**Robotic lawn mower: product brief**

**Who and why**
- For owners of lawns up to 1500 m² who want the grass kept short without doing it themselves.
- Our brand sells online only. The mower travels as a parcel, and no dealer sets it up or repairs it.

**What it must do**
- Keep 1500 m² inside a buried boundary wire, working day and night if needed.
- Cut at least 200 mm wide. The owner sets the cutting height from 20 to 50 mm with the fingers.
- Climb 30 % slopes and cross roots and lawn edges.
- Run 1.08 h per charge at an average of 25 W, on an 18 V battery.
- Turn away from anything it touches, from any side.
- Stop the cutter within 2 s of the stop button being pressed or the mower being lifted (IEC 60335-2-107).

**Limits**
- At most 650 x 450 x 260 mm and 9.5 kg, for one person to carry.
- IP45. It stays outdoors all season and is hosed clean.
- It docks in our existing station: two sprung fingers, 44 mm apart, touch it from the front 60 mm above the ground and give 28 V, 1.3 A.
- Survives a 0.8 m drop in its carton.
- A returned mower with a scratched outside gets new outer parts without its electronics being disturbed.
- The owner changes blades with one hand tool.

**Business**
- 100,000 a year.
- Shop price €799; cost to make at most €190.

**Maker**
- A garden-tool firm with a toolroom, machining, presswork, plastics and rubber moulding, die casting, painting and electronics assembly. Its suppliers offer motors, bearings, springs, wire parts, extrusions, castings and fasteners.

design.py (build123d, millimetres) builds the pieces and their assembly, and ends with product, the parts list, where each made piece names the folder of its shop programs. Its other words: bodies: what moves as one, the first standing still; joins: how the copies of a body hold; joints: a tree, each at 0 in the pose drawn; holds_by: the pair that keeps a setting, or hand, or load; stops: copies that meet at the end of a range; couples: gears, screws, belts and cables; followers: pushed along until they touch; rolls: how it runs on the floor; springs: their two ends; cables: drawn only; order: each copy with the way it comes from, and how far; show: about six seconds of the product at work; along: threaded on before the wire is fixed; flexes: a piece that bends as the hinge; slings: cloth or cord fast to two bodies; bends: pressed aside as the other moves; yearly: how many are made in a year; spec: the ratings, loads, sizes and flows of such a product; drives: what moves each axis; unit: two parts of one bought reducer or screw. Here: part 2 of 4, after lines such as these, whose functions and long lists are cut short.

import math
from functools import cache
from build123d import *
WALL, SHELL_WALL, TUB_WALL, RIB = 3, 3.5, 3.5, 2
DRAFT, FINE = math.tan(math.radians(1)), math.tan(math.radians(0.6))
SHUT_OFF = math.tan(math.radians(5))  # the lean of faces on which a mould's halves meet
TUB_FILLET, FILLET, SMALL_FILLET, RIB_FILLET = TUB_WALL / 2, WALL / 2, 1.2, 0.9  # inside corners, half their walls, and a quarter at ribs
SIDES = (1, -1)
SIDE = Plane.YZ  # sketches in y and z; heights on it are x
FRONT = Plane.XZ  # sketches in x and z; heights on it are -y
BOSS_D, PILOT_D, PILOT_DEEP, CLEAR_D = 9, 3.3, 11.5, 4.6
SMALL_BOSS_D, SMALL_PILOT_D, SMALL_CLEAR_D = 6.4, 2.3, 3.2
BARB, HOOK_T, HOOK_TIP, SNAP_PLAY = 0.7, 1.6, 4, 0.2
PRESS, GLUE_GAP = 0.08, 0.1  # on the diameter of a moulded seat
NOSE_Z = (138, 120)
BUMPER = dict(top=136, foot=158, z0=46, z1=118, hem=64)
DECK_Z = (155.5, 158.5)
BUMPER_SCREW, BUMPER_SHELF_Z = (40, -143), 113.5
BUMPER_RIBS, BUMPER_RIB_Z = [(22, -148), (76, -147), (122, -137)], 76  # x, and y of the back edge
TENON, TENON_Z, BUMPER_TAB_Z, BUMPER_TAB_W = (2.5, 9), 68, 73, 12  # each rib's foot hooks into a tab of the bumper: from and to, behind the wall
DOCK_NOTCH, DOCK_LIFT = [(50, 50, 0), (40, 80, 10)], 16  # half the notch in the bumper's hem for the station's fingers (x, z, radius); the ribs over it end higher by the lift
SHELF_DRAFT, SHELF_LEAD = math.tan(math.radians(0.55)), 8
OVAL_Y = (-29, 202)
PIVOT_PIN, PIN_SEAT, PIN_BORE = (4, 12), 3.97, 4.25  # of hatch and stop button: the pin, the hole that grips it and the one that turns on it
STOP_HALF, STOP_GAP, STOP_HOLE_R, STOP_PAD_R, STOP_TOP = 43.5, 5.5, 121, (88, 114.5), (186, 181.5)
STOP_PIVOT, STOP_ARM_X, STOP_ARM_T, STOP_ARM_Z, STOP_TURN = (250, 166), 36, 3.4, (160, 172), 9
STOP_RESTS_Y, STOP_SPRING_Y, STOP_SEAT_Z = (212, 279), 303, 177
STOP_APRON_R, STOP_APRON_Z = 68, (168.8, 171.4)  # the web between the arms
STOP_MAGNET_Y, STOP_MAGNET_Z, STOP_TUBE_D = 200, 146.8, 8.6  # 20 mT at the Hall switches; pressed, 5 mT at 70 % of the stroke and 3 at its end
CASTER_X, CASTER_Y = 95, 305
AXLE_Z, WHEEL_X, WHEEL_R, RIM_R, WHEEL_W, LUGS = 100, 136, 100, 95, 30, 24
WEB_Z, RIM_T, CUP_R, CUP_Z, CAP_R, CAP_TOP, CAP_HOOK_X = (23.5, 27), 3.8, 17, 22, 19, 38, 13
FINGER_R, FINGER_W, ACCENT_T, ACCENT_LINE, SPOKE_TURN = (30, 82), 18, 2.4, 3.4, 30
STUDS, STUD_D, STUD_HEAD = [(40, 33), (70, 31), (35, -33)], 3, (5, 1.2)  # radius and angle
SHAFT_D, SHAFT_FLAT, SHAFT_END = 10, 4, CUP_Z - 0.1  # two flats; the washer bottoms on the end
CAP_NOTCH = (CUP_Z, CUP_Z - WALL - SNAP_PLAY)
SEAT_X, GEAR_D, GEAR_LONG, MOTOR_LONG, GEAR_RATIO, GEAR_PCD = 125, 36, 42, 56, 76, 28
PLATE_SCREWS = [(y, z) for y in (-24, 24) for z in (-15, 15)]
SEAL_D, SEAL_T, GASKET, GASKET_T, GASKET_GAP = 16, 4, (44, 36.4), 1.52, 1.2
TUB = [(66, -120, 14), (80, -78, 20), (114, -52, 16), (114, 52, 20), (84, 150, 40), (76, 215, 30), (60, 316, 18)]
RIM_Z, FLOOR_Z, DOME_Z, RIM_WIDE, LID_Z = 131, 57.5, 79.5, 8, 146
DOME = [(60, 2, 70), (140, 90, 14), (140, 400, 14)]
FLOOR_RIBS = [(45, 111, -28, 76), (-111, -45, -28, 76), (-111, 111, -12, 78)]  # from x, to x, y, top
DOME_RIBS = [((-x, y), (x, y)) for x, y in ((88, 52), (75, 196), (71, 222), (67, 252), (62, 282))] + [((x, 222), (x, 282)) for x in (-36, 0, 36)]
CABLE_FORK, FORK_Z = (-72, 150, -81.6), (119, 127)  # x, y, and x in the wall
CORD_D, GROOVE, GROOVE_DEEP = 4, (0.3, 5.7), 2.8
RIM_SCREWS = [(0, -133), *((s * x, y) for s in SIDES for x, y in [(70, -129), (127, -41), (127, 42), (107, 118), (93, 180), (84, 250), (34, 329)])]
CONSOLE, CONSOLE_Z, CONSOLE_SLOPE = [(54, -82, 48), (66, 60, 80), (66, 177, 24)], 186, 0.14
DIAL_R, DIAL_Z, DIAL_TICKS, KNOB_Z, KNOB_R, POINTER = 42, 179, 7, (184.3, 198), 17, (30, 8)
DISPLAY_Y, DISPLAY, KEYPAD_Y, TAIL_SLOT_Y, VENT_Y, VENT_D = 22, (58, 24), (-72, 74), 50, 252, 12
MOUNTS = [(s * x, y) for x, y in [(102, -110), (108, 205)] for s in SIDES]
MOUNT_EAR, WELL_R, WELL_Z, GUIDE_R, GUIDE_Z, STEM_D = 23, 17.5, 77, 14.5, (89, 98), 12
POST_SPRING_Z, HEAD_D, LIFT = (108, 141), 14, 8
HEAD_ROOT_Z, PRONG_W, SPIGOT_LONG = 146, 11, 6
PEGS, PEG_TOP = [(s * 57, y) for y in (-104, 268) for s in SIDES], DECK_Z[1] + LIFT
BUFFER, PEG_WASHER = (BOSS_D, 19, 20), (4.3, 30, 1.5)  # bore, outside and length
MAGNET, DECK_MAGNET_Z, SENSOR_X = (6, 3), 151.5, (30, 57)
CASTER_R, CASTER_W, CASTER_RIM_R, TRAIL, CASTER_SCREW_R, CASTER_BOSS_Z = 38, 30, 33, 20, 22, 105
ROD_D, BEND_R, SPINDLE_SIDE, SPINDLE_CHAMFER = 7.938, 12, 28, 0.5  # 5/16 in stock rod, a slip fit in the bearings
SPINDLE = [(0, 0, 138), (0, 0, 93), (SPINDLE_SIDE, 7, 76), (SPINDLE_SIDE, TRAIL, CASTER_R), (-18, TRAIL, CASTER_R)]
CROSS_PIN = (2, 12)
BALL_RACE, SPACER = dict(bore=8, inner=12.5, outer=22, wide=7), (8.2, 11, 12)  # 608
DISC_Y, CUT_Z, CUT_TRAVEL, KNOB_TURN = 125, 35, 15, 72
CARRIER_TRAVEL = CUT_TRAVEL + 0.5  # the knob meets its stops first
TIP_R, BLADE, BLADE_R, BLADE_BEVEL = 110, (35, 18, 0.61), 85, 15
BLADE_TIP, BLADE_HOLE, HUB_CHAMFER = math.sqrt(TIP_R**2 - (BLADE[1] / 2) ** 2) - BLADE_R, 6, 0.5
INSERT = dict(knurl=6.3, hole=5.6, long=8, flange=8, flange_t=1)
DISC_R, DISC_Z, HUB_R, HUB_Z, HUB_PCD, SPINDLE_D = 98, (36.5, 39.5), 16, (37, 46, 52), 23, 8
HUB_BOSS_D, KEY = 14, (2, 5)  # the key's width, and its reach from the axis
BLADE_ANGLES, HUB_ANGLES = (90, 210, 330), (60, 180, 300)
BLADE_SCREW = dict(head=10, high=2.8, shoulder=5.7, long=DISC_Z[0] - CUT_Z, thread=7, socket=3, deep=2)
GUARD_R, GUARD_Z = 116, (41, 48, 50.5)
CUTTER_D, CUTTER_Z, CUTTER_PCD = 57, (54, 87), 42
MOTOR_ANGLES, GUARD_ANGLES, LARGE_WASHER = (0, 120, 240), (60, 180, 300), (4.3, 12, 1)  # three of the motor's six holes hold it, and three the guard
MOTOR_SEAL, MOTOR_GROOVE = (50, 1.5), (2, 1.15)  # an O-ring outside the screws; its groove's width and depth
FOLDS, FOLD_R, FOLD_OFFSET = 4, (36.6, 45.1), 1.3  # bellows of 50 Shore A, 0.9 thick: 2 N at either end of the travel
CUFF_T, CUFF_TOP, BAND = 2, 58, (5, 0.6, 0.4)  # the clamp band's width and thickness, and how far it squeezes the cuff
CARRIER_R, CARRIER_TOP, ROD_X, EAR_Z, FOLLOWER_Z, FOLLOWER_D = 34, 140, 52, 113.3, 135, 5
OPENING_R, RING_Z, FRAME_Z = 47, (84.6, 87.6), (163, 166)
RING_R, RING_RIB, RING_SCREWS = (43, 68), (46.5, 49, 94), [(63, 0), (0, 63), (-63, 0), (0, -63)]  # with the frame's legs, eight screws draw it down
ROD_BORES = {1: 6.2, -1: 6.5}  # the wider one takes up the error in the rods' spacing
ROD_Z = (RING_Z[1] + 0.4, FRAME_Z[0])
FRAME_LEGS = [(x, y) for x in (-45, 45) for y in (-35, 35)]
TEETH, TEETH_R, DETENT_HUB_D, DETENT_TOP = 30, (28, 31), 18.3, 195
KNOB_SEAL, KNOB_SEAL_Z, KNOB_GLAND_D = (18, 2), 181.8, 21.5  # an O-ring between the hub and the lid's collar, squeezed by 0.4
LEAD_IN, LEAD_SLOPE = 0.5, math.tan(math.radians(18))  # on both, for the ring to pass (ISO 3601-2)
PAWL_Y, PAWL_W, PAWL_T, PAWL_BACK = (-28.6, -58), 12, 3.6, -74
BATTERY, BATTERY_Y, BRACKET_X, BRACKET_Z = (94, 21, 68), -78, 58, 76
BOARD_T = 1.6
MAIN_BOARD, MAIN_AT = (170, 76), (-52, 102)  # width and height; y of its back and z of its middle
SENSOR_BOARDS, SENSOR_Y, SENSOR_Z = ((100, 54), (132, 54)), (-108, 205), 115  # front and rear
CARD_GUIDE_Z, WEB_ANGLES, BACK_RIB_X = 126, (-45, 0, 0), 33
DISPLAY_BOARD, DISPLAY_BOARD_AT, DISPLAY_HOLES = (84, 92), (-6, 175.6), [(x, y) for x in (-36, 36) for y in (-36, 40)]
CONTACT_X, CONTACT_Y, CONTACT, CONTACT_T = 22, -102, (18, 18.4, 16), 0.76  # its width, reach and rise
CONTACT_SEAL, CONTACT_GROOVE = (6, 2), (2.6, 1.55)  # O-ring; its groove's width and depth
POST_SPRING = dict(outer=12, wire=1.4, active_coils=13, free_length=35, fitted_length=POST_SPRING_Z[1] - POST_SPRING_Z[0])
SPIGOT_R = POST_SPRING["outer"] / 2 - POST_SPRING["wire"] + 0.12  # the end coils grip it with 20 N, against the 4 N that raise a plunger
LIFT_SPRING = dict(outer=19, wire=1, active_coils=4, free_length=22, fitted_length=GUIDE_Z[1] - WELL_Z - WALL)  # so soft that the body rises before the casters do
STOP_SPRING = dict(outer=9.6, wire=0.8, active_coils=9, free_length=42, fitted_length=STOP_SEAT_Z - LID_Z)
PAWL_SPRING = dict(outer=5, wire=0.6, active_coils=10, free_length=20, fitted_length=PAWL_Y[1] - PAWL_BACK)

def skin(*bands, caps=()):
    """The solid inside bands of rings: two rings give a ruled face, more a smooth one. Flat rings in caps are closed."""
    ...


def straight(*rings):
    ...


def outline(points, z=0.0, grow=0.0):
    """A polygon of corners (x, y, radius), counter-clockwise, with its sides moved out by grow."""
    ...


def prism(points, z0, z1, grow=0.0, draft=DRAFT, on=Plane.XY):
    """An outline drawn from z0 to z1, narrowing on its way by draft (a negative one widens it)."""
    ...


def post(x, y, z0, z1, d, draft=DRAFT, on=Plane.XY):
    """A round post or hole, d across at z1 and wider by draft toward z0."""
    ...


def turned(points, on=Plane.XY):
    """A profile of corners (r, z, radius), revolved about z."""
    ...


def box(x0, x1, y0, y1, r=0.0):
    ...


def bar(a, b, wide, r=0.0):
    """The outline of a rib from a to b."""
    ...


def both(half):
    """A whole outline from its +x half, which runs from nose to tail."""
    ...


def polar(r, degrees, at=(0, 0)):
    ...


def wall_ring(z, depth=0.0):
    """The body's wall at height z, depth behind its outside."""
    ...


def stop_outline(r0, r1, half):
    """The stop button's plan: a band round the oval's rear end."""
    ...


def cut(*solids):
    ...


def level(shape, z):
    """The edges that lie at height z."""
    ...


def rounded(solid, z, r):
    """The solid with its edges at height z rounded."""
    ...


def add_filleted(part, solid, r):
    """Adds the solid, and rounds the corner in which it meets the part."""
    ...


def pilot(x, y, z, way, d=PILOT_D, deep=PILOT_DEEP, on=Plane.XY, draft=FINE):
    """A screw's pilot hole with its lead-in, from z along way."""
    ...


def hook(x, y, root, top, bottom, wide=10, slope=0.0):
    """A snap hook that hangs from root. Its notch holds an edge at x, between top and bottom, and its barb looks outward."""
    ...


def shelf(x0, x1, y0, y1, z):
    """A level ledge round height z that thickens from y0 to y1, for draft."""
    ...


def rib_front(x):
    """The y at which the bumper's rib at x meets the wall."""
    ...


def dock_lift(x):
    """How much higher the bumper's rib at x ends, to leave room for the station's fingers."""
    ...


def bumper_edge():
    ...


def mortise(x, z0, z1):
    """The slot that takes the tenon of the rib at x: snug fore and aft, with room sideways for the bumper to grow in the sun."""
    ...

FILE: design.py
@cache
def make_bumper():
    """It hangs on two screws, and six tabs hold its hem on the body's ribs."""
    x, y = BUMPER_SCREW
    z0, z1 = BUMPER["hem"] - 4, BUMPER["z1"] + 1
    with BuildPart() as bumper:
        add(skin(*straight(wall_ring(z0), wall_ring(z1), wall_ring(z1, SHELL_WALL), wall_ring(z0, SHELL_WALL), wall_ring(z0))) & bumper_edge())
        inside = bumper_room()
        add([inside & shelf(s * (x - SHELF_LEAD), s * (x + SHELF_LEAD), y + SHELF_LEAD, -200, BUMPER_SHELF_Z) for s in SIDES])
        ribs = [s * at for at, _ in BUMPER_RIBS for s in SIDES]
        add([inside & shelf(at - BUMPER_TAB_W / 2, at + BUMPER_TAB_W / 2, rib_front(at) + TENON[1] + 5, -200, BUMPER_TAB_Z + dock_lift(at)) for at in ribs])
        cut(*(post(s * x, y, 105, 120, CLEAR_D, 0) for s in SIDES), *(mortise(at, TENON_Z + dock_lift(at), BUMPER_RIB_Z + dock_lift(at)) for at in ribs))
        cut(prism(both(DOCK_NOTCH), 100, 190, 1.2, FINE, FRONT))
    return bumper.part


def bumper_room():
    rings = [wall_ring(z, SHELL_WALL / 2) for z in (BUMPER["hem"] - 6, NOSE_Z[1])]
    return skin(rings, caps=rings)


def stop_pad(inset, z0):
    """The pad of the stop button, inset from its outside; its top falls to the rear."""
    r0, r1 = STOP_PAD_R
    height = lambda p: STOP_TOP[0] + (STOP_TOP[1] - STOP_TOP[0]) * (p - OVAL_Y[1] - r0) / (r1 - r0)
    lean = Plane((0, OVAL_Y[1] + r0, height(OVAL_Y[1] + r0) - inset), x_dir=(1, 0, 0), z_dir=(0, STOP_TOP[0] - STOP_TOP[1], r1 - r0))
    band = lambda more: stop_outline(r0 + more, r1 - more, STOP_HALF - more)
    slant = lambda wire, drop: Pos(0, 0, -drop) * (lean * (Pos(0, -OVAL_Y[1] - r0) * wire))
    rings = [Pos(0, 0, z0) * band(inset), slant(band(inset + 0.5), 2.5), slant(band(inset + 3), 0)]
    return Solid.make_loft(rings, ruled=True)


def stop_apron(z0, z1):
    return Solid.extrude(Pos(0, 0, z0) * Face(stop_outline(STOP_APRON_R, STOP_PAD_R[0] + 1.5, STOP_ARM_X)), (0, 0, z1 - z0))


@cache
def make_stop_button():
    """A pad on two arms; pressed, it lifts the magnets in their tails off the Hall switches, so that a lost magnet or a broken arm stops the mower too."""
    (z0, z1), r = STOP_ARM_Z, STOP_TUBE_D / 2
    tube = [(0, STOP_MAGNET_Z), (r, STOP_MAGNET_Z), (r + 0.25, z0), (r + 0.15, z0 + WALL), (0, z0 + WALL)]
    with BuildPart() as button:
        add(stop_pad(0, z0))
        add(stop_apron(*STOP_APRON_Z))
        fillet(level(button.part, STOP_APRON_Z[1]).sort_by(Axis.Y)[-1], SMALL_FILLET)
        add([prism(box(s * (STOP_ARM_X - STOP_ARM_T / 2), s * (STOP_ARM_X + STOP_ARM_T / 2), STOP_MAGNET_Y - 3, 284), z0, z1, 0, FINE) for s in SIDES])
        add(Solid.make_loft([Pos(0, 0, z) * stop_outline(STOP_PAD_R[0] - out, STOP_PAD_R[0] + 1.5, STOP_ARM_X) for z, out in ((z0, 0.1), (z1 - 2, 0.3))]))
        fillet(level(button.part, STOP_APRON_Z[0]).sort_by(Axis.Y)[1:], SMALL_FILLET)
        cut(stop_pad(2.6, z0 - 1))
        add([Pos(s * STOP_ARM_X, STOP_MAGNET_Y) * turned(tube) for s in SIDES])
        cut(*(post(s * STOP_ARM_X, STOP_MAGNET_Y, STOP_MAGNET_Z - 1, z0 + 0.5, 4.5) for s in SIDES))
        cut(*(post(s * STOP_ARM_X, STOP_MAGNET_Y, STOP_MAGNET_Z - 1, STOP_MAGNET_Z + MAGNET[1], MAGNET[0] + GLUE_GAP, 0) for s in SIDES))
        add([post(0, STOP_SPRING_Y, 182.5, STOP_SEAT_Z, 10), post(0, STOP_SPRING_Y, STOP_SEAT_Z + 1, STOP_SEAT_Z - 5, 7.4)])
        cut(post(0, STOP_SPRING_Y, STOP_SEAT_Z - 6, 180.5, 4.2, FINE), post(*STOP_PIVOT, -50, 50, PIN_BORE, 0, SIDE))
    return button.part


# The sealed chassis


def dome(lift=0):
    """The room under the chassis for the disc and the casters."""
    return rounded(prism(both(DOME), FLOOR_Z - 1, DOME_Z + lift, lift * 1.4, 0.36), DOME_Z + lift, TUB_FILLET + lift)


def tub_body(depth, top, r=0.0):
    """All inside the tub's wall and floor at that depth, with the edges round the floor rounded by r."""
    floor = FLOOR_Z + depth
    body = (prism(both(TUB), top, floor, -depth) - dome(depth)).solid()
    walls = [f for f in body.faces() if abs(f.normal_at().Z) < 0.1]
    at_dome = [e for f in walls for e in f.edges() if floor + 1 < max((e @ 0).Z, (e @ 1).Z) < top - 1]
    return rounded(body.fillet(r + 0.5, at_dome), floor, r) if r else body


def tub_room(r=0.0):
    return tub_body(TUB_WALL, RIM_Z + 1, r)


def upright_boards():
    """The middle plane's y, the half width, and the lower and upper edge of each upright board."""
    places = [(MAIN_BOARD, MAIN_AT[0] + BOARD_T / 2, MAIN_AT[1])] + [(size, y + way * BOARD_T / 2, SENSOR_Z) for size, y, way in zip(SENSOR_BOARDS, SENSOR_Y, SIDES)]
    return [(y, wide / 2, z - high / 2, z + high / 2) for (wide, high), y, z in places]


def slot_rib(x, y, root, edge, flare):
    """A slotted rib from root that takes a board's edge; its mouth widens by flare to each side."""
    way = math.copysign(1, edge - root)
    deep = 2.2 + 1.5 * flare
    rib = prism(box(x - 0.9, x + 0.9, y - flare - 2.6, y + flare + 2.6), edge + way * deep, root, 0, -FINE)
    mouth = [(-0.9, 0), (0.9, 0), (0.9, 2.2), (0.9 + flare, deep + 0.1), (-0.9 - flare, deep + 0.1), (-0.9, 2.2)]
    return rib - prism([(y + u, edge + way * v) for u, v in mouth[:: int(way)]], x - 3, x + 3, 0, 0, SIDE)


def card_guide(x, y, root, low, toward):
    """A channel that holds a board's side edge at x, so that it stands within 1 mm for its plugs and for the lid; a web at the angle toward ties it to the wall."""
    side, top = math.copysign(1, x), CARD_GUIDE_Z
    half = 0.9 + (top - low) * FINE
    guide = prism(box(x - side * 2, x + side * (half + 1), y - half - 1.5, y + half + 1.5), top, root, 0, -FINE)
    start, reach = (x + side * 1.2, y), polar(40, toward)
    guide += prism(bar(start, (start[0] + side * reach[0], y + reach[1]), 1.6), top, root, 0, -FINE) & prism(both(TUB), RIM_Z, FLOOR_Z, -TUB_WALL / 2)
    slot = box(x - side * 6, x + side * 0.2, y - 0.9, y + 0.9)
    return guide - [prism(slot, low, top + 1, 0, -FINE), prism(slot, top - 1.5, top + 1, half - 0.95, -0.5)]


def outriggers(side):
    """The outlines of the two plates on one side that carry the body mounts and the caster."""
    (fx, fy), (rx, ry) = MOUNTS[0], MOUNTS[2]
    front = [(68, -112, 0), (fx - 6, fy - 30, 6), (fx + 8, fy - 30, 6), (fx + 23, fy - 8, 14), (fx + 23, fy + 8, 14), (fx + 6, fy + 48, 0), (82, -78, 0)]
    rear = [(86, 152, 0), (rx + 8, ry - 30, 8), (rx + 23, ry - 8, 14), (rx + 23, ry + 8, 14), (rx + 6, ry + 34, 10), (CASTER_X + 17, CASTER_Y + 17, 16), (62, CASTER_Y + 8, 0), (78, 215, 0)]
    return [[(side * x, y, r) for x, y, r in plate[::side]] for plate in (front, rear)]


@cache
def make_lower_chassis():
    """The tub that carries all drives, with the groove of the seal in its rim."""
    tub, under, top = both(TUB), RIM_Z - TUB_WALL, FLOOR_Z + TUB_WALL
    room = tub_room(TUB_FILLET)
    at_disc = [(x, DISC_Y + y) for x, y in FRAME_LEGS + RING_SCREWS]
    ears = RIM_SCREWS + [(x, y + s * MOUNT_EAR) for x, y in MOUNTS for s in SIDES]
    with BuildPart() as chassis:
        add(tub_body(0, RIM_Z, TUB_FILLET + TUB_WALL))
        add_filleted(chassis, [post(0, AXLE_Z, s * 111, s * (SEAT_X - GASKET_GAP), 43.6, FINE, SIDE) for s in SIDES], SMALL_FILLET)
        add([prism(tub, RIM_Z, RIM_Z - 5.6, RIM_WIDE), prism(tub, RIM_Z - 5.6, RIM_Z - 6.4, RIM_WIDE - 5.6 * DRAFT, 11)])
        fillet(chassis.edges().filter_by(lambda e: all(RIM_Z - 6.4 < (e @ t).Z < RIM_Z - 6 for t in (0, 1))), FILLET)
        add_filleted(chassis, post(0, DISC_Y, DOME_Z + 1, DOME_Z - 7, 2 * OPENING_R + 6), FILLET)
        for s in SIDES:
            # Outriggers, their ribs, and the bosses of the motor plate
            add([prism(plate, under, RIM_Z, 0, 0) for plate in outriggers(s)])
            ribs = [((70, -104), MOUNTS[0]), ((88, -69), MOUNTS[0]), ((77, 190), MOUNTS[2]), ((72, 228), MOUNTS[2]), ((64, 275), (CASTER_X, CASTER_Y)), ((58, 302), (CASTER_X, CASTER_Y))]
            add([prism(bar((s * a[0], a[1]), (s * b[0], b[1]), 2.6), under + 1, 106, 0, FINE) for a, b in ribs])
            add(post(s * CASTER_X, CASTER_Y, under + 1, CASTER_BOSS_Z, 27, FINE))
            add([post(y, AXLE_Z + z, s * 111, s * SEAT_X, BOSS_D, FINE, SIDE) for y, z in PLATE_SCREWS])
        add([rounded(post(x, y, under + 1, WELL_Z - WALL, 2 * WELL_R + 4.4, FINE), WELL_Z - WALL, SMALL_FILLET + 2.4) for x, y in MOUNTS])
        add([post(x, y, RIM_Z, RIM_Z - 14, BOSS_D) for x, y in ears])
        add([prism(bar((x, y - MOUNT_EAR), (x, y + MOUNT_EAR), 4), under + 1, RIM_Z - 13, 0, FINE) for x, y in MOUNTS])
        add([prism(box(x - 2, x + 2, y - 2, y + 2), under, RIM_Z, 4, 0) & prism(tub, under, RIM_Z, 13, 0) for x, y in RIM_SCREWS])
        cut(room)
        cut(prism(tub, RIM_Z - GROOVE_DEEP, RIM_Z + 1, GROOVE[1], 0) - prism(tub, RIM_Z - GROOVE_DEEP, RIM_Z + 1, GROOVE[0], 0))
        cut(*(pilot(x, y, RIM_Z, -1) for x, y in ears), *(rounded(post(x, y, RIM_Z + 1, WELL_Z, 2 * WELL_R - 0.8, FINE), WELL_Z, SMALL_FILLET) for x, y in MOUNTS))
        cut(*(post(x, y + 13.5, WELL_Z + 1, WELL_Z - 5, 4, 0) for x, y in MOUNTS))  # drains
        for s in SIDES:
            cut(Pos(s * CASTER_X, CASTER_Y) * race_seats(CASTER_BOSS_Z, RIM_Z), post(0, AXLE_Z, s * 130, s * 105, GEAR_D + 1, FINE, SIDE))
            cut(*(pilot(y, AXLE_Z + z, s * SEAT_X, -s, on=SIDE) for y, z in PLATE_SCREWS), post(0, AXLE_Z, s * SEAT_X, s * (SEAT_X - GASKET_GAP - 1.5), GEAR_D + 1.2, 0.4, SIDE))
        # Floor: its ribs, the cutter's opening, the battery's pocket, the boards' guides and the contacts' holes
        add_filleted(chassis, [prism(bar((x0, y), (x1, y), RIB + 0.6), top - 1, z, 0, FINE) for x0, x1, y, z in FLOOR_RIBS], RIB_FILLET)
        add_filleted(chassis, [prism(bar(a, b, RIB + 0.6), DOME_Z + 2, DOME_Z + 13, 0, FINE) for a, b in DOME_RIBS], RIB_FILLET)
        add([post(x, y, DOME_Z + 1, DOME_Z - 9, BOSS_D) for x, y in at_disc] + [post(x, y, DOME_Z + 1, RING_Z[0], BOSS_D) for x, y in at_disc])
        cut(post(0, DISC_Y, DOME_Z - 8, DOME_Z + 5, 2 * OPENING_R), *(pilot(x, y, RING_Z[0], -1) for x, y in at_disc))
        pocket = box(-BATTERY[0] / 2, BATTERY[0] / 2, BATTERY_Y - BATTERY[1] / 2, BATTERY_Y + BATTERY[1] / 2, 3)
        add_filleted(chassis, prism(pocket, top - 1, top + 18, 2.6, FINE) - prism(pocket, top - 2, top + 19, 0.2, -FINE), RIB_FILLET)
        add([post(s * BRACKET_X, BATTERY_Y, top - 1, BRACKET_Z, BOSS_D) for s in SIDES])
        cut(*(pilot(s * BRACKET_X, BATTERY_Y, BRACKET_Z, -1, deep=14) for s in SIDES))
        for (y, half, low, _), toward in zip(upright_boards(), WEB_ANGLES):
            root = (DOME_Z if y > 0 else FLOOR_Z) + 2
            add_filleted(chassis, [card_guide(s * half, y, root, low, toward) for s in SIDES], RIB_FILLET)
            add([slot_rib(s * (half - 8), y, root, low, 0.7) for s in SIDES])
        add([prism(box(s * BACK_RIB_X - 0.9, s * BACK_RIB_X + 0.9, MAIN_AT[0] - 10.4, MAIN_AT[0] - 0.9), CARD_GUIDE_Z, top - 1, 0, -FINE) for s in SIDES])  # they back the main board's sockets
        x, y, wall = CABLE_FORK
        add(prism(box(wall, x + 7, y - 1, y + 1), FORK_Z[1], DOME_Z + 2, 0, -FINE) - prism(box(x - 3.6, x + 3.6, y - 3, y + 3), FORK_Z[1] + 1, FORK_Z[0]))
        cut(*(post(s * CONTACT_X, CONTACT_Y, FLOOR_Z - 1, top + 1, 4.2, 0) for s in SIDES))
        r, (wide, deep) = CONTACT_SEAL[0] / 2, CONTACT_GROOVE
        cut(*(Pos(s * CONTACT_X, CONTACT_Y, FLOOR_Z) * turned(box(r, r + wide, -1, deep)) for s in SIDES))
        add([prism(bar((s * CONTACT_X + k * 10.2, CONTACT_Y - 14), (s * CONTACT_X + k * 10.2, CONTACT_Y + 8), RIB), FLOOR_Z + 1, FLOOR_Z - 2, 0, 0) for s in SIDES for k in SIDES])
    return chassis.part


def race_seats(z0, z1):
    """Seats for a 608 bearing at each end of a boss, with their lead-ins."""
    r, w = (BALL_RACE["outer"] - PRESS) / 2, BALL_RACE["wide"]
    return turned([(0, z0 - 1), (r + 0.4, z0 - 1), (r + 0.4, z0), (r, z0 + 0.6), (r, z0 + w), (9.7, z0 + w), (9.5, z1 - w), (r, z1 - w), (r, z1 - 0.6), (r + 0.4, z1), (r + 0.4, z1 + 1), (0, z1 + 1)])


def stop_rest(side, y, turn):
    """A narrow rib, on which no dirt stays, that meets an arm of the stop button when this has turned so far."""
    a, (py, pz) = math.radians(turn), STOP_PIVOT
    under = lambda v: pz - (v - py) * math.tan(a) - (pz - STOP_ARM_Z[0]) / math.cos(a)
    section = [(y - 1.3, LID_Z - 1), (y + 1.3, LID_Z - 1), (y + 1, under(y + 1)), (y - 1, under(y - 1))]
    return prism(section, 0, side * 60, 0, 0, SIDE) & prism(box(side * STOP_ARM_X - 4, side * STOP_ARM_X + 4, y - 3, y + 3), LID_Z - 1, pz, 0, FINE)


def stop_forks():
    return [s * STOP_ARM_X + k * (STOP_ARM_T / 2 + 2.2) for s in SIDES for k in SIDES]


@cache
def make_upper_chassis():
    """The lid of the tub, with the console for keypad, display and height knob."""
    tub, console, brim, outside = both(TUB), both(CONSOLE), RIM_Z + WALL, TUB_FILLET + TUB_WALL
    stop_angle = KNOB_TURN + math.degrees(math.asin((POINTER[1] / 2 + 2.05) / 25))
    by, bz = DISPLAY_BOARD_AT
    r, floor, mouth = KNOB_GLAND_D / 2, KNOB_SEAL_Z - KNOB_SEAL[1] / 2, KNOB_Z[0] - 0.3
    gland = [(0, floor), (r, floor), (r, mouth + 0.3 - LEAD_IN / LEAD_SLOPE, 1), (r + LEAD_IN, mouth + 0.3), (0, mouth + 0.3)]
    with BuildPart() as lid:
        add(prism(tub, RIM_Z, brim, RIM_WIDE, 0))
        add_filleted(lid, rounded(prism(tub, brim - 1, LID_Z, -1.8, 2 * DRAFT), LID_Z, outside), TUB_FILLET)
        add_filleted(lid, rounded(prism(console, CONSOLE_Z, LID_Z - 1, 0, -CONSOLE_SLOPE), CONSOLE_Z, outside), TUB_FILLET)
        add([post(x, y, RIM_Z, brim, 11, 0) for x, y in RIM_SCREWS])
        add(prism(tub, RIM_Z + 1, RIM_Z - 3, -TUB_WALL - 0.25, 0.08))  # the lip that locates it in the lower chassis
        cut(rounded(prism(tub, RIM_Z - 4, LID_Z - TUB_WALL, -TUB_WALL - 2.2, DRAFT), LID_Z - TUB_WALL, TUB_FILLET))
        cut(rounded(prism(console, CONSOLE_Z - TUB_WALL, LID_Z - TUB_WALL - 1, TUB_WALL * (CONSOLE_SLOPE - 1), -CONSOLE_SLOPE), CONSOLE_Z - TUB_WALL, TUB_FILLET))
        fillet(lid.edges(Select.NEW), outside)
        # The dial's well with its drain, the collar for its O-ring, its stops and its scale
        add_filleted(lid, rounded(post(0, DISC_Y, CONSOLE_Z - 1, DIAL_Z - WALL, 2 * DIAL_R + 4, 0.3), DIAL_Z - WALL, FILLET + WALL), FILLET)
        add(prism(box(-5.5, 5.5, DISC_Y + DIAL_R - 6, CONSOLE[-1][1] - 1.5), DIAL_Z - WALL, CONSOLE_Z - 2, 0, -DRAFT))
        cut(rounded(post(0, DISC_Y, CONSOLE_Z + 1, DIAL_Z, 2 * DIAL_R, 0.3), DIAL_Z, FILLET), prism(box(-2.5, 2.5, DISC_Y + DIAL_R - 2, 190), DIAL_Z, CONSOLE_Z + 1, 0, -DRAFT))
        add_filleted(lid, post(0, DISC_Y, DIAL_Z - 1, mouth, 26), FILLET)
        add([post(*polar(25, -90 + s * stop_angle, (0, DISC_Y)), DIAL_Z - 1, KNOB_Z[0] + 3, 4) for s in SIDES])
        add([prism(bar(*(polar(25, -90 + s * (stop_angle + a), (0, DISC_Y)) for a in (1, 28)), 2.6), DIAL_Z - 1, KNOB_Z[0] + 2.6) for s in SIDES])
        cut(post(0, DISC_Y, 170, 190, DETENT_HUB_D + 0.5, 0), Pos(0, DISC_Y) * turned(gland))
        ticks = [-90 - KNOB_TURN + 2 * KNOB_TURN * k / (DIAL_TICKS - 1) for k in range(DIAL_TICKS)]
        cut(*(prism(bar(polar(33, a, (0, DISC_Y)), polar(39, a, (0, DISC_Y)), 1.4), DIAL_Z - 0.5, DIAL_Z + 1, 0, 0) for a in ticks))
        # Display window, slot for the keypad's tail, and the display board's bosses
        cut(prism(box(-DISPLAY[0] / 2, DISPLAY[0] / 2, DISPLAY_Y - DISPLAY[1] / 2, DISPLAY_Y + DISPLAY[1] / 2, 2), 180, 190, 0, 0), prism(box(-8, 8, TAIL_SLOT_Y - 1.5, TAIL_SLOT_Y + 1.5, 1), 180, 190, 0, 0))
        add([post(x, by - y, CONSOLE_Z - 2, bz, SMALL_BOSS_D) for x, y in DISPLAY_HOLES])
        cut(*(pilot(x, by - y, bz, 1, SMALL_PILOT_D, 8.6) for x, y in DISPLAY_HOLES))
        add([slot_rib(s * (half - 3.5), y, LID_Z - 2, high + 0.2, 3) for y, half, _, high in upright_boards() for s in SIDES])
        # Pegs for the buffers, cored from inside
        add([post(x, y, LID_Z - 1, PEG_TOP, BOSS_D - 0.44, FINE) for x, y in PEGS])
        cut(*(pilot(x, y, PEG_TOP, -1, deep=12.5) for x, y in PEGS), *(post(x, y, LID_Z - TUB_WALL - 0.1, PEG_TOP - 15, 3.6) for x, y in PEGS))
        # Forks, rests and spring seat of the stop button, and the vent's hole
        y, z = STOP_PIVOT
        cheek = [(y - 9, LID_Z - 1), (y + 9, LID_Z - 1), (y + 4.2, z + 4.5, 3.4), (y - 4.2, z + 4.5, 3.4)]
        add([prism(cheek, x - 2, x + 2, 0, 0, SIDE) & prism(box(x - 1.9, x + 1.9, y - 20, y + 20), LID_Z - 1, z + 6, 0, FINE) for x in stop_forks()])
        cut(post(y, z, -52, 52, PIN_SEAT, 0, SIDE))
        add([stop_rest(s, at, turn) for at, turn in zip(STOP_RESTS_Y, (0, STOP_TURN)) for s in SIDES])
        add(post(0, STOP_SPRING_Y, LID_Z - 1, LID_Z + 6, 7.4))
        cut(post(0, STOP_SPRING_Y, LID_Z + 7, LID_Z, 3.8), post(0, VENT_Y, LID_Z - 5, LID_Z + 1, VENT_D + 0.2, 0), *(post(x, y, RIM_Z - 1, brim + 1, CLEAR_D, 0) for x, y in RIM_SCREWS))
    return lid.part


def make_sealing_cord():
    """Drawn round, as it lies in its groove before the lid squeezes it."""
    tub, z0 = both(TUB), RIM_Z - GROOVE_DEEP
    with BuildPart() as cord:
        path = outline(tub, z0 + CORD_D / 2, sum(GROOVE) / 2)
        with BuildSketch(Plane(path @ 0, z_dir=path % 0)) as section:
            Circle(CORD_D / 2)
        sweep(section.sketch, path)
    return cord.part


def make_vent():
    """M12 x 1.5, with the recess for its O-ring under a hexagon."""
    r = VENT_D / 2
    with BuildPart() as vent:
        with BuildSketch():
            RegularPolygon(9, 6, major_radius=False)
        extrude(amount=4)
        add(turned([(0, -10), (r - 0.8, -10), (r, -9.2), (r, 1), (8.5, 1), (8.5, 6), (7.5, 7), (0, 7)]))
        cut(turned(box(r, r + 2, -1, 1.15)))
    return vent.part


def make_keypad():
    y0, y1 = KEYPAD_Y
    with BuildPart() as keypad:
        add(prism(both([(45, y0, 40), (52, y1 + 20, 3)]), 0, 0.6, 0, 0))
        cut(post(0, DISC_Y, -1, 2, 2 * DIAL_R + 12, 0), prism(box(-DISPLAY[0] / 2 + 2, DISPLAY[0] / 2 - 2, DISPLAY_Y - DISPLAY[1] / 2 + 2, DISPLAY_Y + DISPLAY[1] / 2 - 2, 2), 0.3, 1, 0, 0))
        add([prism(box(s * 23, s * 38, y - 9, y + 9, 3), 0.5, 1.2, 0, 0) for s in SIDES for y in (-12, -34)])
        add([post(0, -26, 0.5, 1.2, 13, 0)] + [post(*polar(13.5, a, (0, -26)), 0.5, 1.2, 9, 0) for a in range(0, 360, 90)])
    return keypad.part


# Wheel drives. Heights run outward along the axle


def make_gearmotor():
    """Planetary gearbox, brushless motor and the cap over its Hall sensors; the gearbox's face is at 0."""
    r, back = GEAR_D / 2, -GEAR_LONG - MOTOR_LONG
    with BuildPart() as case:
        add(turned([(5.05, 2), (5.05, -18), (14, -18), (14, -GEAR_LONG + 4), (2.6, -GEAR_LONG + 4), (2.6, -GEAR_LONG - 5), (10.4, -GEAR_LONG - 5), (10.4, back + 14), (2.6, back + 14), (2.6, back + 4), (0, back + 4), (0, back), (r - 2, back), (r - 1, back + 1), (r - 1, back + 10), (r, back + 10), (r, -GEAR_LONG - 1), (r - 0.8, -GEAR_LONG), (r, -GEAR_LONG + 1), (r, -0.5), (r - 0.5, 0), (SEAL_D / 2 - 0.05, 0), (SEAL_D / 2 - 0.05, 2)][::-1]))
        with Locations((0, 0, -4)), PolarLocations(GEAR_PCD / 2, 4, 45):
            Cylinder(1.5, 8, mode=Mode.SUBTRACT)
    return case.part

def make_gearmotor_output():
    """The last planet carrier with the output shaft, its two flats and its M5 hole."""
    start, end = WHEEL_X + 2 - SEAT_X, WHEEL_X + SHAFT_END - SEAT_X
    with BuildPart() as shaft:
        add(turned([(0, -30), (13.5, -30), (13.5, -18.1), (SHAFT_D / 2, -18.1), (SHAFT_D / 2, end - 0.6), (SHAFT_D / 2 - 0.6, end), (2.5, end), (2.5, end - 14), (0, end - 14)]))
        cut(*(prism(box(s * SHAFT_FLAT, s * 8, -8, 8), start, end + 1, 0, 0) for s in SIDES))
    return shaft.part


def make_gearmotor_rotor():
    back = -GEAR_LONG - MOTOR_LONG
    with BuildPart() as rotor:
        add(turned([(0, back + 4.1), (2.55, back + 4.1), (2.55, back + 14.1), (10, back + 14.1), (10, -GEAR_LONG - 5.1), (2.55, -GEAR_LONG - 5.1), (2.55, -GEAR_LONG + 4.1), (4, -GEAR_LONG + 4.1), (4, -30.5), (0, -30.5)]))
    return rotor.part


def make_motor_plate():
    with BuildPart() as plate:
        with BuildSketch():
            RectangleRounded(60, 45.6, 8)
        extrude(amount=WALL)
        add(post(0, 0, WALL - 1, 8, 21))
        cut(turned([(0, -1), (SEAL_D / 2 + 0.4, -1), (SEAL_D / 2 + 0.4, 0), (SEAL_D / 2, 0.5), (SEAL_D / 2, 7.5), (SEAL_D / 2 + 0.4, 8), (0, 9)]))
        add([prism(bar(polar(9.5, a), polar(reach, a), RIB), WALL - 1, 6, 0, 0) for a, reach in ((0, 29), (90, 22), (180, 29), (270, 22))])
        with Locations(*PLATE_SCREWS):
            Hole(CLEAR_D / 2)
        with PolarLocations(GEAR_PCD / 2, 4, 45):
            Hole(1.65)
    return plate.part


def washer(bore, outside, thick):
    with BuildPart() as part:
        with BuildSketch():
            Circle(outside / 2)
            Circle(bore / 2, mode=Mode.SUBTRACT)
        extrude(amount=thick)
    return part.part


def make_motor_gasket():
    return washer(*GASKET[::-1], GASKET_T)


def make_shaft_seal():
    """As sold: its rubber case is over size, and its lip under size."""
    lip, case = SHAFT_D / 2 - 0.2, SEAL_D / 2 + 0.1
    with BuildPart() as seal:
        add(turned([(lip, 0), (6, 0), (6, 2.6), (7, 2.6), (7, 0), (case, 0), (case, SEAL_T), (SHAFT_D / 2 + 0.6, SEAL_T), (lip, 2)]))
    return seal.part


def finger(degrees, wide, r0=FINGER_R[0], r1=FINGER_R[1] + 10):
    """The outline of a spoke's finger, round at its inner end."""
    a, b, c, d = bar(polar(r0, degrees), polar(r1, degrees), wide)
    return [(*a[:2], wide / 2), b, c, (*d[:2], wide / 2)]


def wheel_pocket(turn, grow, z):
    """The hollow between two fingers."""
    corners = [(*polar(29, turn), 3), (*polar(76, turn - 20), 5), (*polar(81, turn), 30), (*polar(76, turn + 20), 5)]
    return rounded(prism(corners, z, WEB_Z[1] + (1 if grow == 0 else -1), grow - 1.5, -0.15), z, SMALL_FILLET + grow)


@cache
def make_drive_wheel():
    """A dished wheel with two staggered rows of lugs."""
    half, (back, face) = WHEEL_W / 2, WEB_Z
    cup = [(0, CUP_Z), (CUP_R, CUP_Z, FILLET), (CUP_R + 0.3, face)]
    with BuildPart() as wheel:
        rim = [(RIM_R - RIM_T + 0.2, 0), (RIM_R - 0.4, 0), (RIM_R, half), (RIM_R - 0.4, WHEEL_W), (RIM_R - WALL, WHEEL_W), (RIM_R - WALL - 2, face)]
        hub = [*cup[::-1], (0, 2), (8.3, 2), (8.6, CUP_Z - WALL, FILLET), (CUP_R + 2.6, CUP_Z - WALL, WALL), (CUP_R + 2.9, back, FILLET), (RIM_R - RIM_T - 0.2, back, FILLET)]
        add(turned(rim + hub))
        lug = [(RIM_R - 1.5, -2.6), (WHEEL_R - 0.02, -1.8), (WHEEL_R - 0.02, 1.8), (RIM_R - 1.5, 2.6)]
        add([Rot(0, 0, 360 * (k + row / 2) / LUGS) * prism(lug, half, z, 0, FINE) for row, z in enumerate((1, WHEEL_W - 1)) for k in range(LUGS)])
        add_filleted(wheel, [wheel_pocket(turn, 2.8, 14) for turn in (0, 120, 240)], FILLET)
        cut(*(wheel_pocket(turn, 0, 17) for turn in (0, 120, 240)))
        # Ribs on its back, the flatted bore, and holes for the cap's hooks and the accents' studs
        add([prism(bar(polar(8, a), polar(RIM_R - 2, a), 2.4), back + 1, 6, 0, FINE) for a in (60, 180, 300)])
        add(turned([(84.2, back + 1), (84.4, 6), (86.4, 6), (86.6, back + 1)]))
        add([prism(bar(polar(r, a), polar(RIM_R - 2, a), 2.4), back + 1, 6, 0, FINE) for a in range(0, 360, 15) if a % 120 != 60 for r in [44 if a % 120 in (45, 75) else 85]])
        add([prism(bar(polar(8, a), polar(29, a), 2.4), back + 1, 6, 0, FINE) - post(0, 0, CUP_Z - 1, 30, 2 * CUP_R + 2, 0) for a in (0, 120, 240)])
        cut(turned([*cup, (0, face)]))
        flats = prism(box(-SHAFT_FLAT - 0.05, SHAFT_FLAT + 0.05, -9, 9), 1, CUP_Z + 1, 0, 0)
        cut(post(0, 0, 1, CUP_Z + 1, SHAFT_D + 0.1, 0) & flats, post(0, 0, 2.6, 2, SHAFT_D + 1.1, -0.8) & flats)
        cut(*(Rot(0, 0, 90) * prism(box(s * (CAP_HOOK_X + 0.05), s * (CAP_HOOK_X - 3.4), -3.2, 3.2), CUP_Z - WALL - 0.5, CUP_Z + 1, 0, 0) for s in SIDES))
        cut(*(post(*polar(r, a + turn), back - 0.5, face + 1, STUD_D + 0.2, 0) for r, a in STUDS for turn in (0, 120, 240)))
    return wheel.part


def wheel_accent(staked):
    """A solid finger and a hollow one, joined by an arc at the rim."""
    z0, z1 = WEB_Z[1], WEB_Z[1] + ACCENT_T
    flat = lambda corners: prism(corners, z0, z1, 0, 0)
    (head_d, head_h), r = STUD_HEAD, FINGER_R[1]
    with BuildPart() as accent:
        arc = post(0, 0, z0, z1, 2 * r, 0) - post(0, 0, z0, z1, 2 * (r - ACCENT_LINE), 0)
        add([flat(finger(SPOKE_TURN, FINGER_W - 3)), flat(finger(-SPOKE_TURN, FINGER_W)), arc & flat([(0, 0), polar(120, -SPOKE_TURN), polar(120, SPOKE_TURN)])])
        cut(flat(finger(-SPOKE_TURN, FINGER_W - 2 * ACCENT_LINE, FINGER_R[0] + 9)))
        add(post(0, 0, z0, z1, 2 * r, 0), mode=Mode.INTERSECT)
        tail = head_h if staked else head_h * (head_d / STUD_D) ** 2
        add([post(*polar(*stud), z0 + 1, WEB_Z[0] - tail, STUD_D - FINE * tail * 2, FINE) for stud in STUDS])
        if staked:
            add([post(*polar(*stud), WEB_Z[0], WEB_Z[0] - head_h, head_d, 0) for stud in STUDS])
    return accent.part


def make_wheel_accent():
    return wheel_accent(True)


def make_hub_cap():
    z = WEB_Z[1]
    with BuildPart() as cap:
        add(turned([(0, CAP_TOP - 2.2), (8, CAP_TOP - 2.2, 8), (CAP_R - 3.6, z + 4, 5), (CAP_R - 2.2, z), (CAP_R, z), (CAP_R, z + 1.2), (CAP_R - 1.5, z + 5.4, 5), (8.8, CAP_TOP, 10), (0, CAP_TOP)]))
        room = turned([(0, 0), (CAP_R - 1, 0), (CAP_R - 1, z), (CAP_R - 2.7, z + 4.6), (8.4, CAP_TOP - 1.1), (0, CAP_TOP - 1.1)])
        add([hook(s * CAP_HOOK_X, 0, CAP_TOP, *CAP_NOTCH, 6) & room for s in SIDES])
    return cap.part


# Casters


def cross_holes():
    """The middle and the direction of each cross hole: under the swivel's lower bearing, and beside the wheel's inner one."""
    r = CROSS_PIN[0] / 2
    return [(Vector(0, 0, CASTER_BOSS_Z - r), Vector(1, 0, 0)), (Vector(CASTER_W / 2 - 2 + r, TRAIL, CASTER_R), Vector(0, 1, 0))]


def make_caster_spindle():
    with BuildPart() as spindle:
        with BuildLine() as path:
            FilletPolyline(*SPINDLE, radius=BEND_R)
        with BuildSketch(Plane(SPINDLE[0])):
            Circle(ROD_D / 2)
        sweep(path=path.line)
        chamfer(spindle.faces().filter_by(GeomType.PLANE).edges(), SPINDLE_CHAMFER)
        cut(*(post(0, 0, -ROD_D, ROD_D, CROSS_PIN[0], 0, Plane(at, z_dir=way)) for at, way in cross_holes()))
    return spindle.part


def caster_half(counterbored):
    """Half a caster wheel, from the wheel's middle plane outward."""
    w, r, seat = CASTER_W / 2, CASTER_RIM_R, (BALL_RACE["outer"] - PRESS) / 2
    screws = [polar(CASTER_SCREW_R, a) for a in (90, 210, 330)]
    with BuildPart() as half:
        hub = [(seat + 0.4, w), (seat, w - 0.6), (seat, w - 9), (9.5, w - 9), (9.7, 0), (13.4, 0), (13.7, w - 2.5, SMALL_FILLET)]
        add(turned(hub + [(r - 2.7, w - 2.5, SMALL_FILLET), (r - 2.4, 0), (r - 0.15, 0), (r, w - 2), (r + 2, w - 2), (r + 2, w)]))
        add_filleted(half, [post(x, y, w - 2, 0, 9.6 if counterbored else SMALL_BOSS_D) for x, y in screws], SMALL_FILLET)
        if counterbored:
            cut(*(post(x, y, w + 1, WALL, 6) for x, y in screws), *(post(x, y, -1, WALL + 1, SMALL_CLEAR_D, 0) for x, y in screws))
        else:
            cut(*(pilot(x, y, 0, 1, SMALL_PILOT_D, 12) for x, y in screws))
    return half.part


def make_caster_screw_half():
    return caster_half(True)


def make_caster_boss_half():
    return caster_half(False)


def make_caster_tyre():
    w = CASTER_W / 2 - 2
    with BuildPart() as tyre:
        with BuildSketch(Plane.XZ):
            with BuildLine():
                Polyline((CASTER_R - 2.2, -w), (CASTER_RIM_R, -w), (CASTER_RIM_R - 0.15, 0), (CASTER_RIM_R, w), (CASTER_R - 2.2, w))
                ThreePointArc((CASTER_R - 2.2, -w), (CASTER_R, 0), (CASTER_R - 2.2, w))
            make_face()
        revolve(axis=Axis.Z)
    return tyre.part


def make_inner_ring():
    return washer(BALL_RACE["bore"], BALL_RACE["inner"], BALL_RACE["wide"])


def make_outer_ring():
    r0, r1, w = BALL_RACE["inner"] / 2 + 0.02, BALL_RACE["outer"] / 2, BALL_RACE["wide"]
    with BuildPart() as race:
        add(turned([(r0, 0.3), (9.4, 0.3), (9.4, 0), (r1, 0), (r1, w), (9.4, w), (9.4, w - 0.3), (r0, w - 0.3)]))
    return race.part


def make_lock_washer():
    with BuildPart() as lock:
        add(turned([((ROD_D - PRESS) / 2, 0), (6, 0), (7.6, 0.7), (7.6, 1.3), (5.8, 0.6), ((ROD_D - PRESS) / 2, 1.3)]))
    return lock.part


# Body mounts


def make_mount_plunger():
    """It rises in its guide, against the lift spring, when the body is lifted."""
    z, top = WELL_Z, POST_SPRING_Z[0]
    with BuildPart() as plunger:
        outside = [(10.5, z), (10.5, z + WALL), (STEM_D / 2, z + WALL), (STEM_D / 2 - 0.22, top), (SPIGOT_R, top), (SPIGOT_R, top + SPIGOT_LONG), (SPIGOT_R - 0.6, top + SPIGOT_LONG + 1)]
        add(turned([(3.4, z), *outside, (0, top + SPIGOT_LONG + 1), (0, top + SPIGOT_LONG - 1), (1.9, top + SPIGOT_LONG - 1), (2, top - 2), (3.1, top - 2)]))
    return plunger.part


def make_mount_guide():
    collar, floor = GUIDE_Z
    with BuildPart() as guide:
        add(prism(both([(5, -MOUNT_EAR - 6, 4), (GUIDE_R + 4, -7, 14), (GUIDE_R + 4, 7, 14), (5, MOUNT_EAR + 6, 4)]), RIM_Z, RIM_Z + WALL, 1, 0))
        add([post(0, 0, RIM_Z + 1, floor, 2 * GUIDE_R + 4.8, FINE), post(0, 0, floor + 1, collar, STEM_D + 3.6, FINE)])
        cut(post(0, 0, RIM_Z + WALL + 1, floor + WALL, 2 * GUIDE_R - 0.66, FINE), turned([(0, collar - 1), (STEM_D / 2 + 0.6, collar - 1), (STEM_D / 2 + 0.6, collar), (STEM_D / 2 + 0.15, collar + 0.6), (STEM_D / 2 + 0.02, floor + WALL + 1), (0, floor + WALL + 1)]))
        with Locations(*((0, s * MOUNT_EAR, RIM_Z) for s in SIDES)):
            Cylinder(CLEAR_D / 2, 20, mode=Mode.SUBTRACT)
    return guide.part


def make_mount_head():
    """Its wings carry the body's deck, and its two barbs catch over it."""
    z, r, catch = POST_SPRING_Z[1], HEAD_D / 2, DECK_Z[1] + SNAP_PLAY
    with BuildPart() as head:
        add(turned([(0, z - SPIGOT_LONG - 1), (SPIGOT_R - 0.6, z - SPIGOT_LONG - 1), (SPIGOT_R, z - SPIGOT_LONG), (SPIGOT_R, z), (r - 0.05, z), (r + 0.1, HEAD_ROOT_Z), (r - 2.2, HEAD_ROOT_Z), (r - 2.4, z + 2.5), (2, z + 2.5), (1.9, z + 1 - SPIGOT_LONG), (0, z + 1 - SPIGOT_LONG)]))
        add(prism(box(-r, r, -13, 13, 2), HEAD_ROOT_Z - 2.5, HEAD_ROOT_Z, 0, 0) - post(0, 0, 140, 150, HEAD_D - 3, 0))
        for s in SIDES:
            prong = [(r - 1.9, HEAD_ROOT_Z), (r, HEAD_ROOT_Z), (r, catch), (r + BARB, catch), (r + BARB, catch + 0.8), (r - 0.6, catch + 4.5), (r - 1.6, catch + 4.5)]
            add(prism([(s * x, h) for x, h in prong[::s]], -PRONG_W, PRONG_W, 0, 0, FRONT) & prism(box(-10, 10, -PRONG_W / 2, PRONG_W / 2), HEAD_ROOT_Z, 170, 0, FINE))
            wing = [(4.8, HEAD_ROOT_Z), (13, HEAD_ROOT_Z), (12.8, DECK_Z[0]), (6.05, DECK_Z[0]), (6, catch), (5.6, catch + 1.5), (4.9, catch + 1.5)]
            add(prism([(s * y, h) for y, h in wing[::s]], -2, 2, 0, 0, SIDE) & prism(box(-1.6, 1.6, -20, 20), HEAD_ROOT_Z, 170, 0, FINE))
    return head.part


def make_buffer():
    """Cut from a tube of EPDM, 45 Shore A: 20 N/mm against the deck's edge."""
    return washer(*BUFFER)


def coil(spring):
    """A coil spring as it is fitted."""
    return washer(spring["outer"] - 2 * spring["wire"], spring["outer"], spring["fitted_length"])


def make_post_spring():
    return coil(POST_SPRING)


def make_lift_spring():
    return coil(LIFT_SPRING)


def make_stop_spring():
    return coil(STOP_SPRING)


def make_pawl_spring():
    return coil(PAWL_SPRING)


# Cutting module


def make_blade():
    """Its pivot is the origin; both long edges are ground."""
    long, wide, thick = BLADE
    reach = thick / math.tan(math.radians(BLADE_BEVEL))
    with BuildPart() as blade:
        with BuildSketch(SIDE.offset(BLADE_TIP - long)):
            Polygon((-wide / 2, 0), (wide / 2, 0), (wide / 2 - reach, thick), (-wide / 2 + reach, thick), align=None)
        extrude(amount=long)
        Hole(BLADE_HOLE / 2)
    return blade.part


def make_blade_screw():
    s = BLADE_SCREW
    with BuildPart() as screw:
        add(turned([(0, -s["long"] - s["thread"]), (1.6, -s["long"] - s["thread"]), (2, 0.4 - s["long"] - s["thread"]), (2, -s["long"]), (s["shoulder"] / 2, -s["long"]), (s["shoulder"] / 2, 0), (s["head"] / 2, 0), (s["head"] / 2, s["high"] - 1), (s["head"] / 2 - 1, s["high"]), (0, s["high"])]))
        with BuildSketch(Plane.XY.offset(s["high"])):
            RegularPolygon(s["socket"] / 2, 6, major_radius=False)
        extrude(amount=-s["deep"], mode=Mode.SUBTRACT)
    return screw.part


def make_insert():
    """Its flange lies on top of the disc, so that it can't drop out. The knurls, which melt 0.35 into the wall of the hole, are not drawn"""
    r, long, flange, top = (INSERT["hole"] + PRESS) / 2, INSERT["long"], INSERT["flange"] / 2, INSERT["long"] + INSERT["flange_t"]
    with BuildPart() as insert:
        add(turned([(2, 0), (r, 0), (r, long), (flange, long), (flange, top), (2, top)]))
    return insert.part


def make_blade_disc():
    z0, z1 = DISC_Z
    top = z0 + INSERT["long"]
    with BuildPart() as disc:
        add(turned([(7.05, z0), (DISC_R, z0), (DISC_R, z0 + 2.4), (DISC_R - 0.2, z1 + 3), (DISC_R - 2.4, z1 + 3), (DISC_R - 2.8, z1), (7.05, z1)]))
        add([post(*polar(BLADE_R, a), z1 - 1, top, 2 * INSERT["knurl"]) for a in BLADE_ANGLES])
        add([prism(bar(polar(29, a), polar(DISC_R - 2, a), RIB), z1 - 1, z1 + 2.8, 0, 0) for a in range(30, 390, 60)])
        cut(*(post(*polar(BLADE_R, a), z0 - 1, top + 1, INSERT["hole"], 0) for a in BLADE_ANGLES), *(post(*polar(HUB_PCD / 2, a), z0 - 1, z1 + 1, 4.4, 0) for a in HUB_ANGLES))
    return disc.part


def make_disc_hub():
    (z0, z1, z2), r, c = HUB_Z, HUB_BOSS_D / 2, HUB_CHAMFER
    with BuildPart() as hub:
        add(turned([(SPINDLE_D / 2, z0), (r - c, z0), (r, z0 + c), (r, DISC_Z[1]), (HUB_R - c, DISC_Z[1]), (HUB_R, DISC_Z[1] + c), (HUB_R, z1 - c), (HUB_R - c, z1), (r, z1), (r, z2 - c), (r - c, z2), (SPINDLE_D / 2 + c, z2), (SPINDLE_D / 2, z2 - c)]))
        cut(prism(box(0, KEY[1], -KEY[0] / 2, KEY[0] / 2), z0 - 1, z2 + 1, 0, 0))
        with Locations((0, 0, z1)), PolarLocations(HUB_PCD / 2, len(HUB_ANGLES), HUB_ANGLES[0]):
            Hole(2)
    return hub.part


def make_cutter_motor():
    z0, z1 = CUTTER_Z
    with BuildPart() as motor:
        add(turned([(5.05, z0 - 1.5), (11, z0 - 1.5), (11, z0), (CUTTER_D / 2, z0), (CUTTER_D / 2, z1 - 5), (CUTTER_D / 2 - 3, z1 - 2), (10, z1 - 2), (9, z1), (0, z1), (0, z1 - 2), (5.05, z1 - 2), (5.05, z1 - 8), (15.4, z1 - 8), (15.4, z0 + 9), (5.05, z0 + 9)]))
        with Locations((0, 0, z0 + 4)), PolarLocations(CUTTER_PCD / 2, 6):
            Cylinder(2, 8, mode=Mode.SUBTRACT)
    return motor.part


def make_cutter_rotor():
    (z0, z1), end, r = CUTTER_Z, HUB_Z[0] + 0.3, SPINDLE_D / 2 - 0.01
    with BuildPart() as rotor:
        add(turned([(2, end), (r - 0.4, end), (r, end + 0.4), (r, HUB_Z[2]), (5, HUB_Z[2]), (5, z0 + 9.1), (15, z0 + 9.1), (15, z1 - 8.1), (5, z1 - 8.1), (5, z1 - 2.1), (0, z1 - 2.1), (0, end + 11), (2, end + 11)]))
        add(prism(box(3, KEY[1] - 0.15, -KEY[0] / 2 + 0.01, KEY[0] / 2 - 0.01), end + 2, HUB_Z[2] - 2, 0, 0))
    return rotor.part


def make_disc_guard():
    low, z0, z1 = GUARD_Z
    with BuildPart() as guard:
        add(turned([(12, z0), (GUARD_R - 4, z0, 2), (GUARD_R - 2.4, low), (GUARD_R, low), (GUARD_R, low + 2), (GUARD_R - 1.8, z1, 4), (12, z1)]))
        add([prism(bar(polar(42, a), polar(GUARD_R - 8, a), 1.6), z1 - 1, z1 + 3, 0, 0) for a in range(15, 375, 30)])
        for angles, d in ((GUARD_ANGLES, 4.4), (MOTOR_ANGLES, LARGE_WASHER[1] + 1)):
            with Locations((0, 0, z1)), PolarLocations(CUTTER_PCD / 2, len(angles), angles[0]):
                Hole(d / 2)
    return guard.part


CABLE_WINDOW = box(-7, 7, 90, 112, 3)


def make_motor_carrier():
    """A cup that holds the cutter motor and slides on two rods; two pins hang it on the cam."""
    z0, floor, r = GUARD_Z[2], CUTTER_Z[0], CARRIER_R
    lean = (CARRIER_TOP - floor) * FINE
    with BuildPart() as carrier:
        add(turned([(11.05, z0), (r - 0.8, z0), (r, z0 + 1), (r + lean, CARRIER_TOP), (0, CARRIER_TOP), (0, floor), (11.05, floor)]))
        for s in SIDES:
            add(post(s * ROD_X, 0, CARRIER_TOP, EAR_Z, 11.4, FINE))
            add(prism(bar((s * 33, 0), (s * (ROD_X - 4), 0), 3.4), CARRIER_TOP, EAR_Z + 1, 0, FINE))
            fillet(carrier.edges(Select.NEW).filter_by(lambda e: abs((e % 0.5).Z) > 0.9), FILLET)
            lug = [(-5, FOLLOWER_Z - 5, 4.8), (5, FOLLOWER_Z - 5, 4.8), (5.2, CARRIER_TOP), (-5.2, CARRIER_TOP)]
            add(prism(lug, s * 33, s * 42, 0, 0, FRONT))
        cut(rounded(post(0, 0, CARRIER_TOP + 1, floor, 2 * (r - WALL), FINE), floor, FILLET), *(post(s * ROD_X, 0, 100, 150, ROD_BORES[s], 0) for s in SIDES))
        cut(post(0, FOLLOWER_Z, -45, 45, FOLLOWER_D - 0.05, 0, FRONT), prism(CABLE_WINDOW, 28, 40, 0, 0, FRONT))
        cut(turned(box(MOTOR_SEAL[0] / 2, MOTOR_SEAL[0] / 2 + MOTOR_GROOVE[0], floor - MOTOR_GROOVE[1], floor + 1)))
        with Locations((0, 0, floor)), PolarLocations(CUTTER_PCD / 2, 6):
            Hole(2.2, 6)
    return carrier.part


def bellows_line(offset):
    """The folds from the cuff to the flange, offset to the outside."""
    z0, z1 = CUFF_TOP, DOME_Z + TUB_WALL
    return [(FOLD_R[k % 2] + offset, z0 + (z1 - z0) * k / (2 * FOLDS)) for k in range(2 * FOLDS + 1)]


def make_bellows():
    """Its flange is clamped on the chassis' floor, and its cuff round the motor carrier."""
    z0, z1, r = GUARD_Z[2] + 0.5, DOME_Z + TUB_WALL, CARRIER_R - 0.1
    outer, inner = bellows_line(FOLD_OFFSET), bellows_line(-FOLD_OFFSET)
    with BuildPart() as bellows:
        add(turned([(r, z0), (r + CUFF_T, z0), (r + CUFF_T, CUFF_TOP - 1), *outer, (52, z1), (52, z1 + 2), (inner[-1][0], z1 + 2), *inner[::-1], (r, CUFF_TOP - 1)]))
    return bellows.part


def make_cuff_clamp():
    """A stepless band, drawn with its ear pinched shut."""
    (wide, thick, squeeze), r = BAND, CARRIER_R - 0.1 + CUFF_T
    with BuildPart() as clamp:
        add([post(0, 0, 0, wide, 2 * (r - squeeze + thick), 0), prism(box(r - 1, r + 3, -2.5, 2.5, 1), 0, wide, 0, 0)])
        cut(post(0, 0, -1, wide + 1, 2 * (r - squeeze), 0), prism(box(r + thick, r + 3 - thick, thick - 2.5, 2.5 - thick), -1, wide + 1, 0, 0))
    return clamp.part


def make_clamp_ring():
    """It clamps the flange of the bellows, with a rib over it, and holds the guide rods."""
    (z0, z1), (inner, outer), (r0, r1, top) = RING_Z, RING_R, RING_RIB
    with BuildPart() as clamp:
        add(turned([(inner, z0), (outer, z0), (outer, z1), (r1, z1), (r1 - 0.2, top), (r0 + 0.2, top), (r0, z1), (inner, z1)]))
        add([post(s * ROD_X, 0, z1 - 1, EAR_Z - CARRIER_TRAVEL - 0.1, 11) for s in SIDES] + [post(x, y, z1 - 1, z1 + 2, 17.6) for x, y in FRAME_LEGS])
        add([prism(bar((k * 5.6, s * (r1 - 1)), (k * 5.6, s * (outer - 1)), RIB), z1 - 1, top - 1) for s in SIDES for k in SIDES])
        cut(*(post(s * ROD_X, 0, ROD_Z[0], ROD_Z[0] + 7.5, 5.95, 0) for s in SIDES), *(post(s * ROD_X, 0, EAR_Z, ROD_Z[0] + 7.5, 5.95, 0.15) for s in SIDES))
        cut(*(post(x, y, z1 + 3, z1, 13.8, 0.1) for x, y in FRAME_LEGS), *(post(x, y, z0 - 1, z1 + 1, CLEAR_D, 0) for x, y in FRAME_LEGS + RING_SCREWS))
    return clamp.part


def pawl_lips(grow=0.0):
    return [box(s * (PAWL_W / 2 - 2 - grow), s * (PAWL_W / 2 + 0.2), PAWL_Y[1] + 1 - grow, PAWL_Y[1] + 15 + grow) for s in SIDES]


def lip_windows():
    """The openings under the lips. They widen downward on their three free sides, where the mould shuts."""
    z0, roof = FRAME_Z[0] - 1, FRAME_Z[1] + PAWL_T + 0.3
    return [Solid.make_loft([outline(wide, z0), outline(lip, roof)], ruled=True) for wide, lip in zip(pawl_lips((roof - z0) * SHUT_OFF), pawl_lips())]
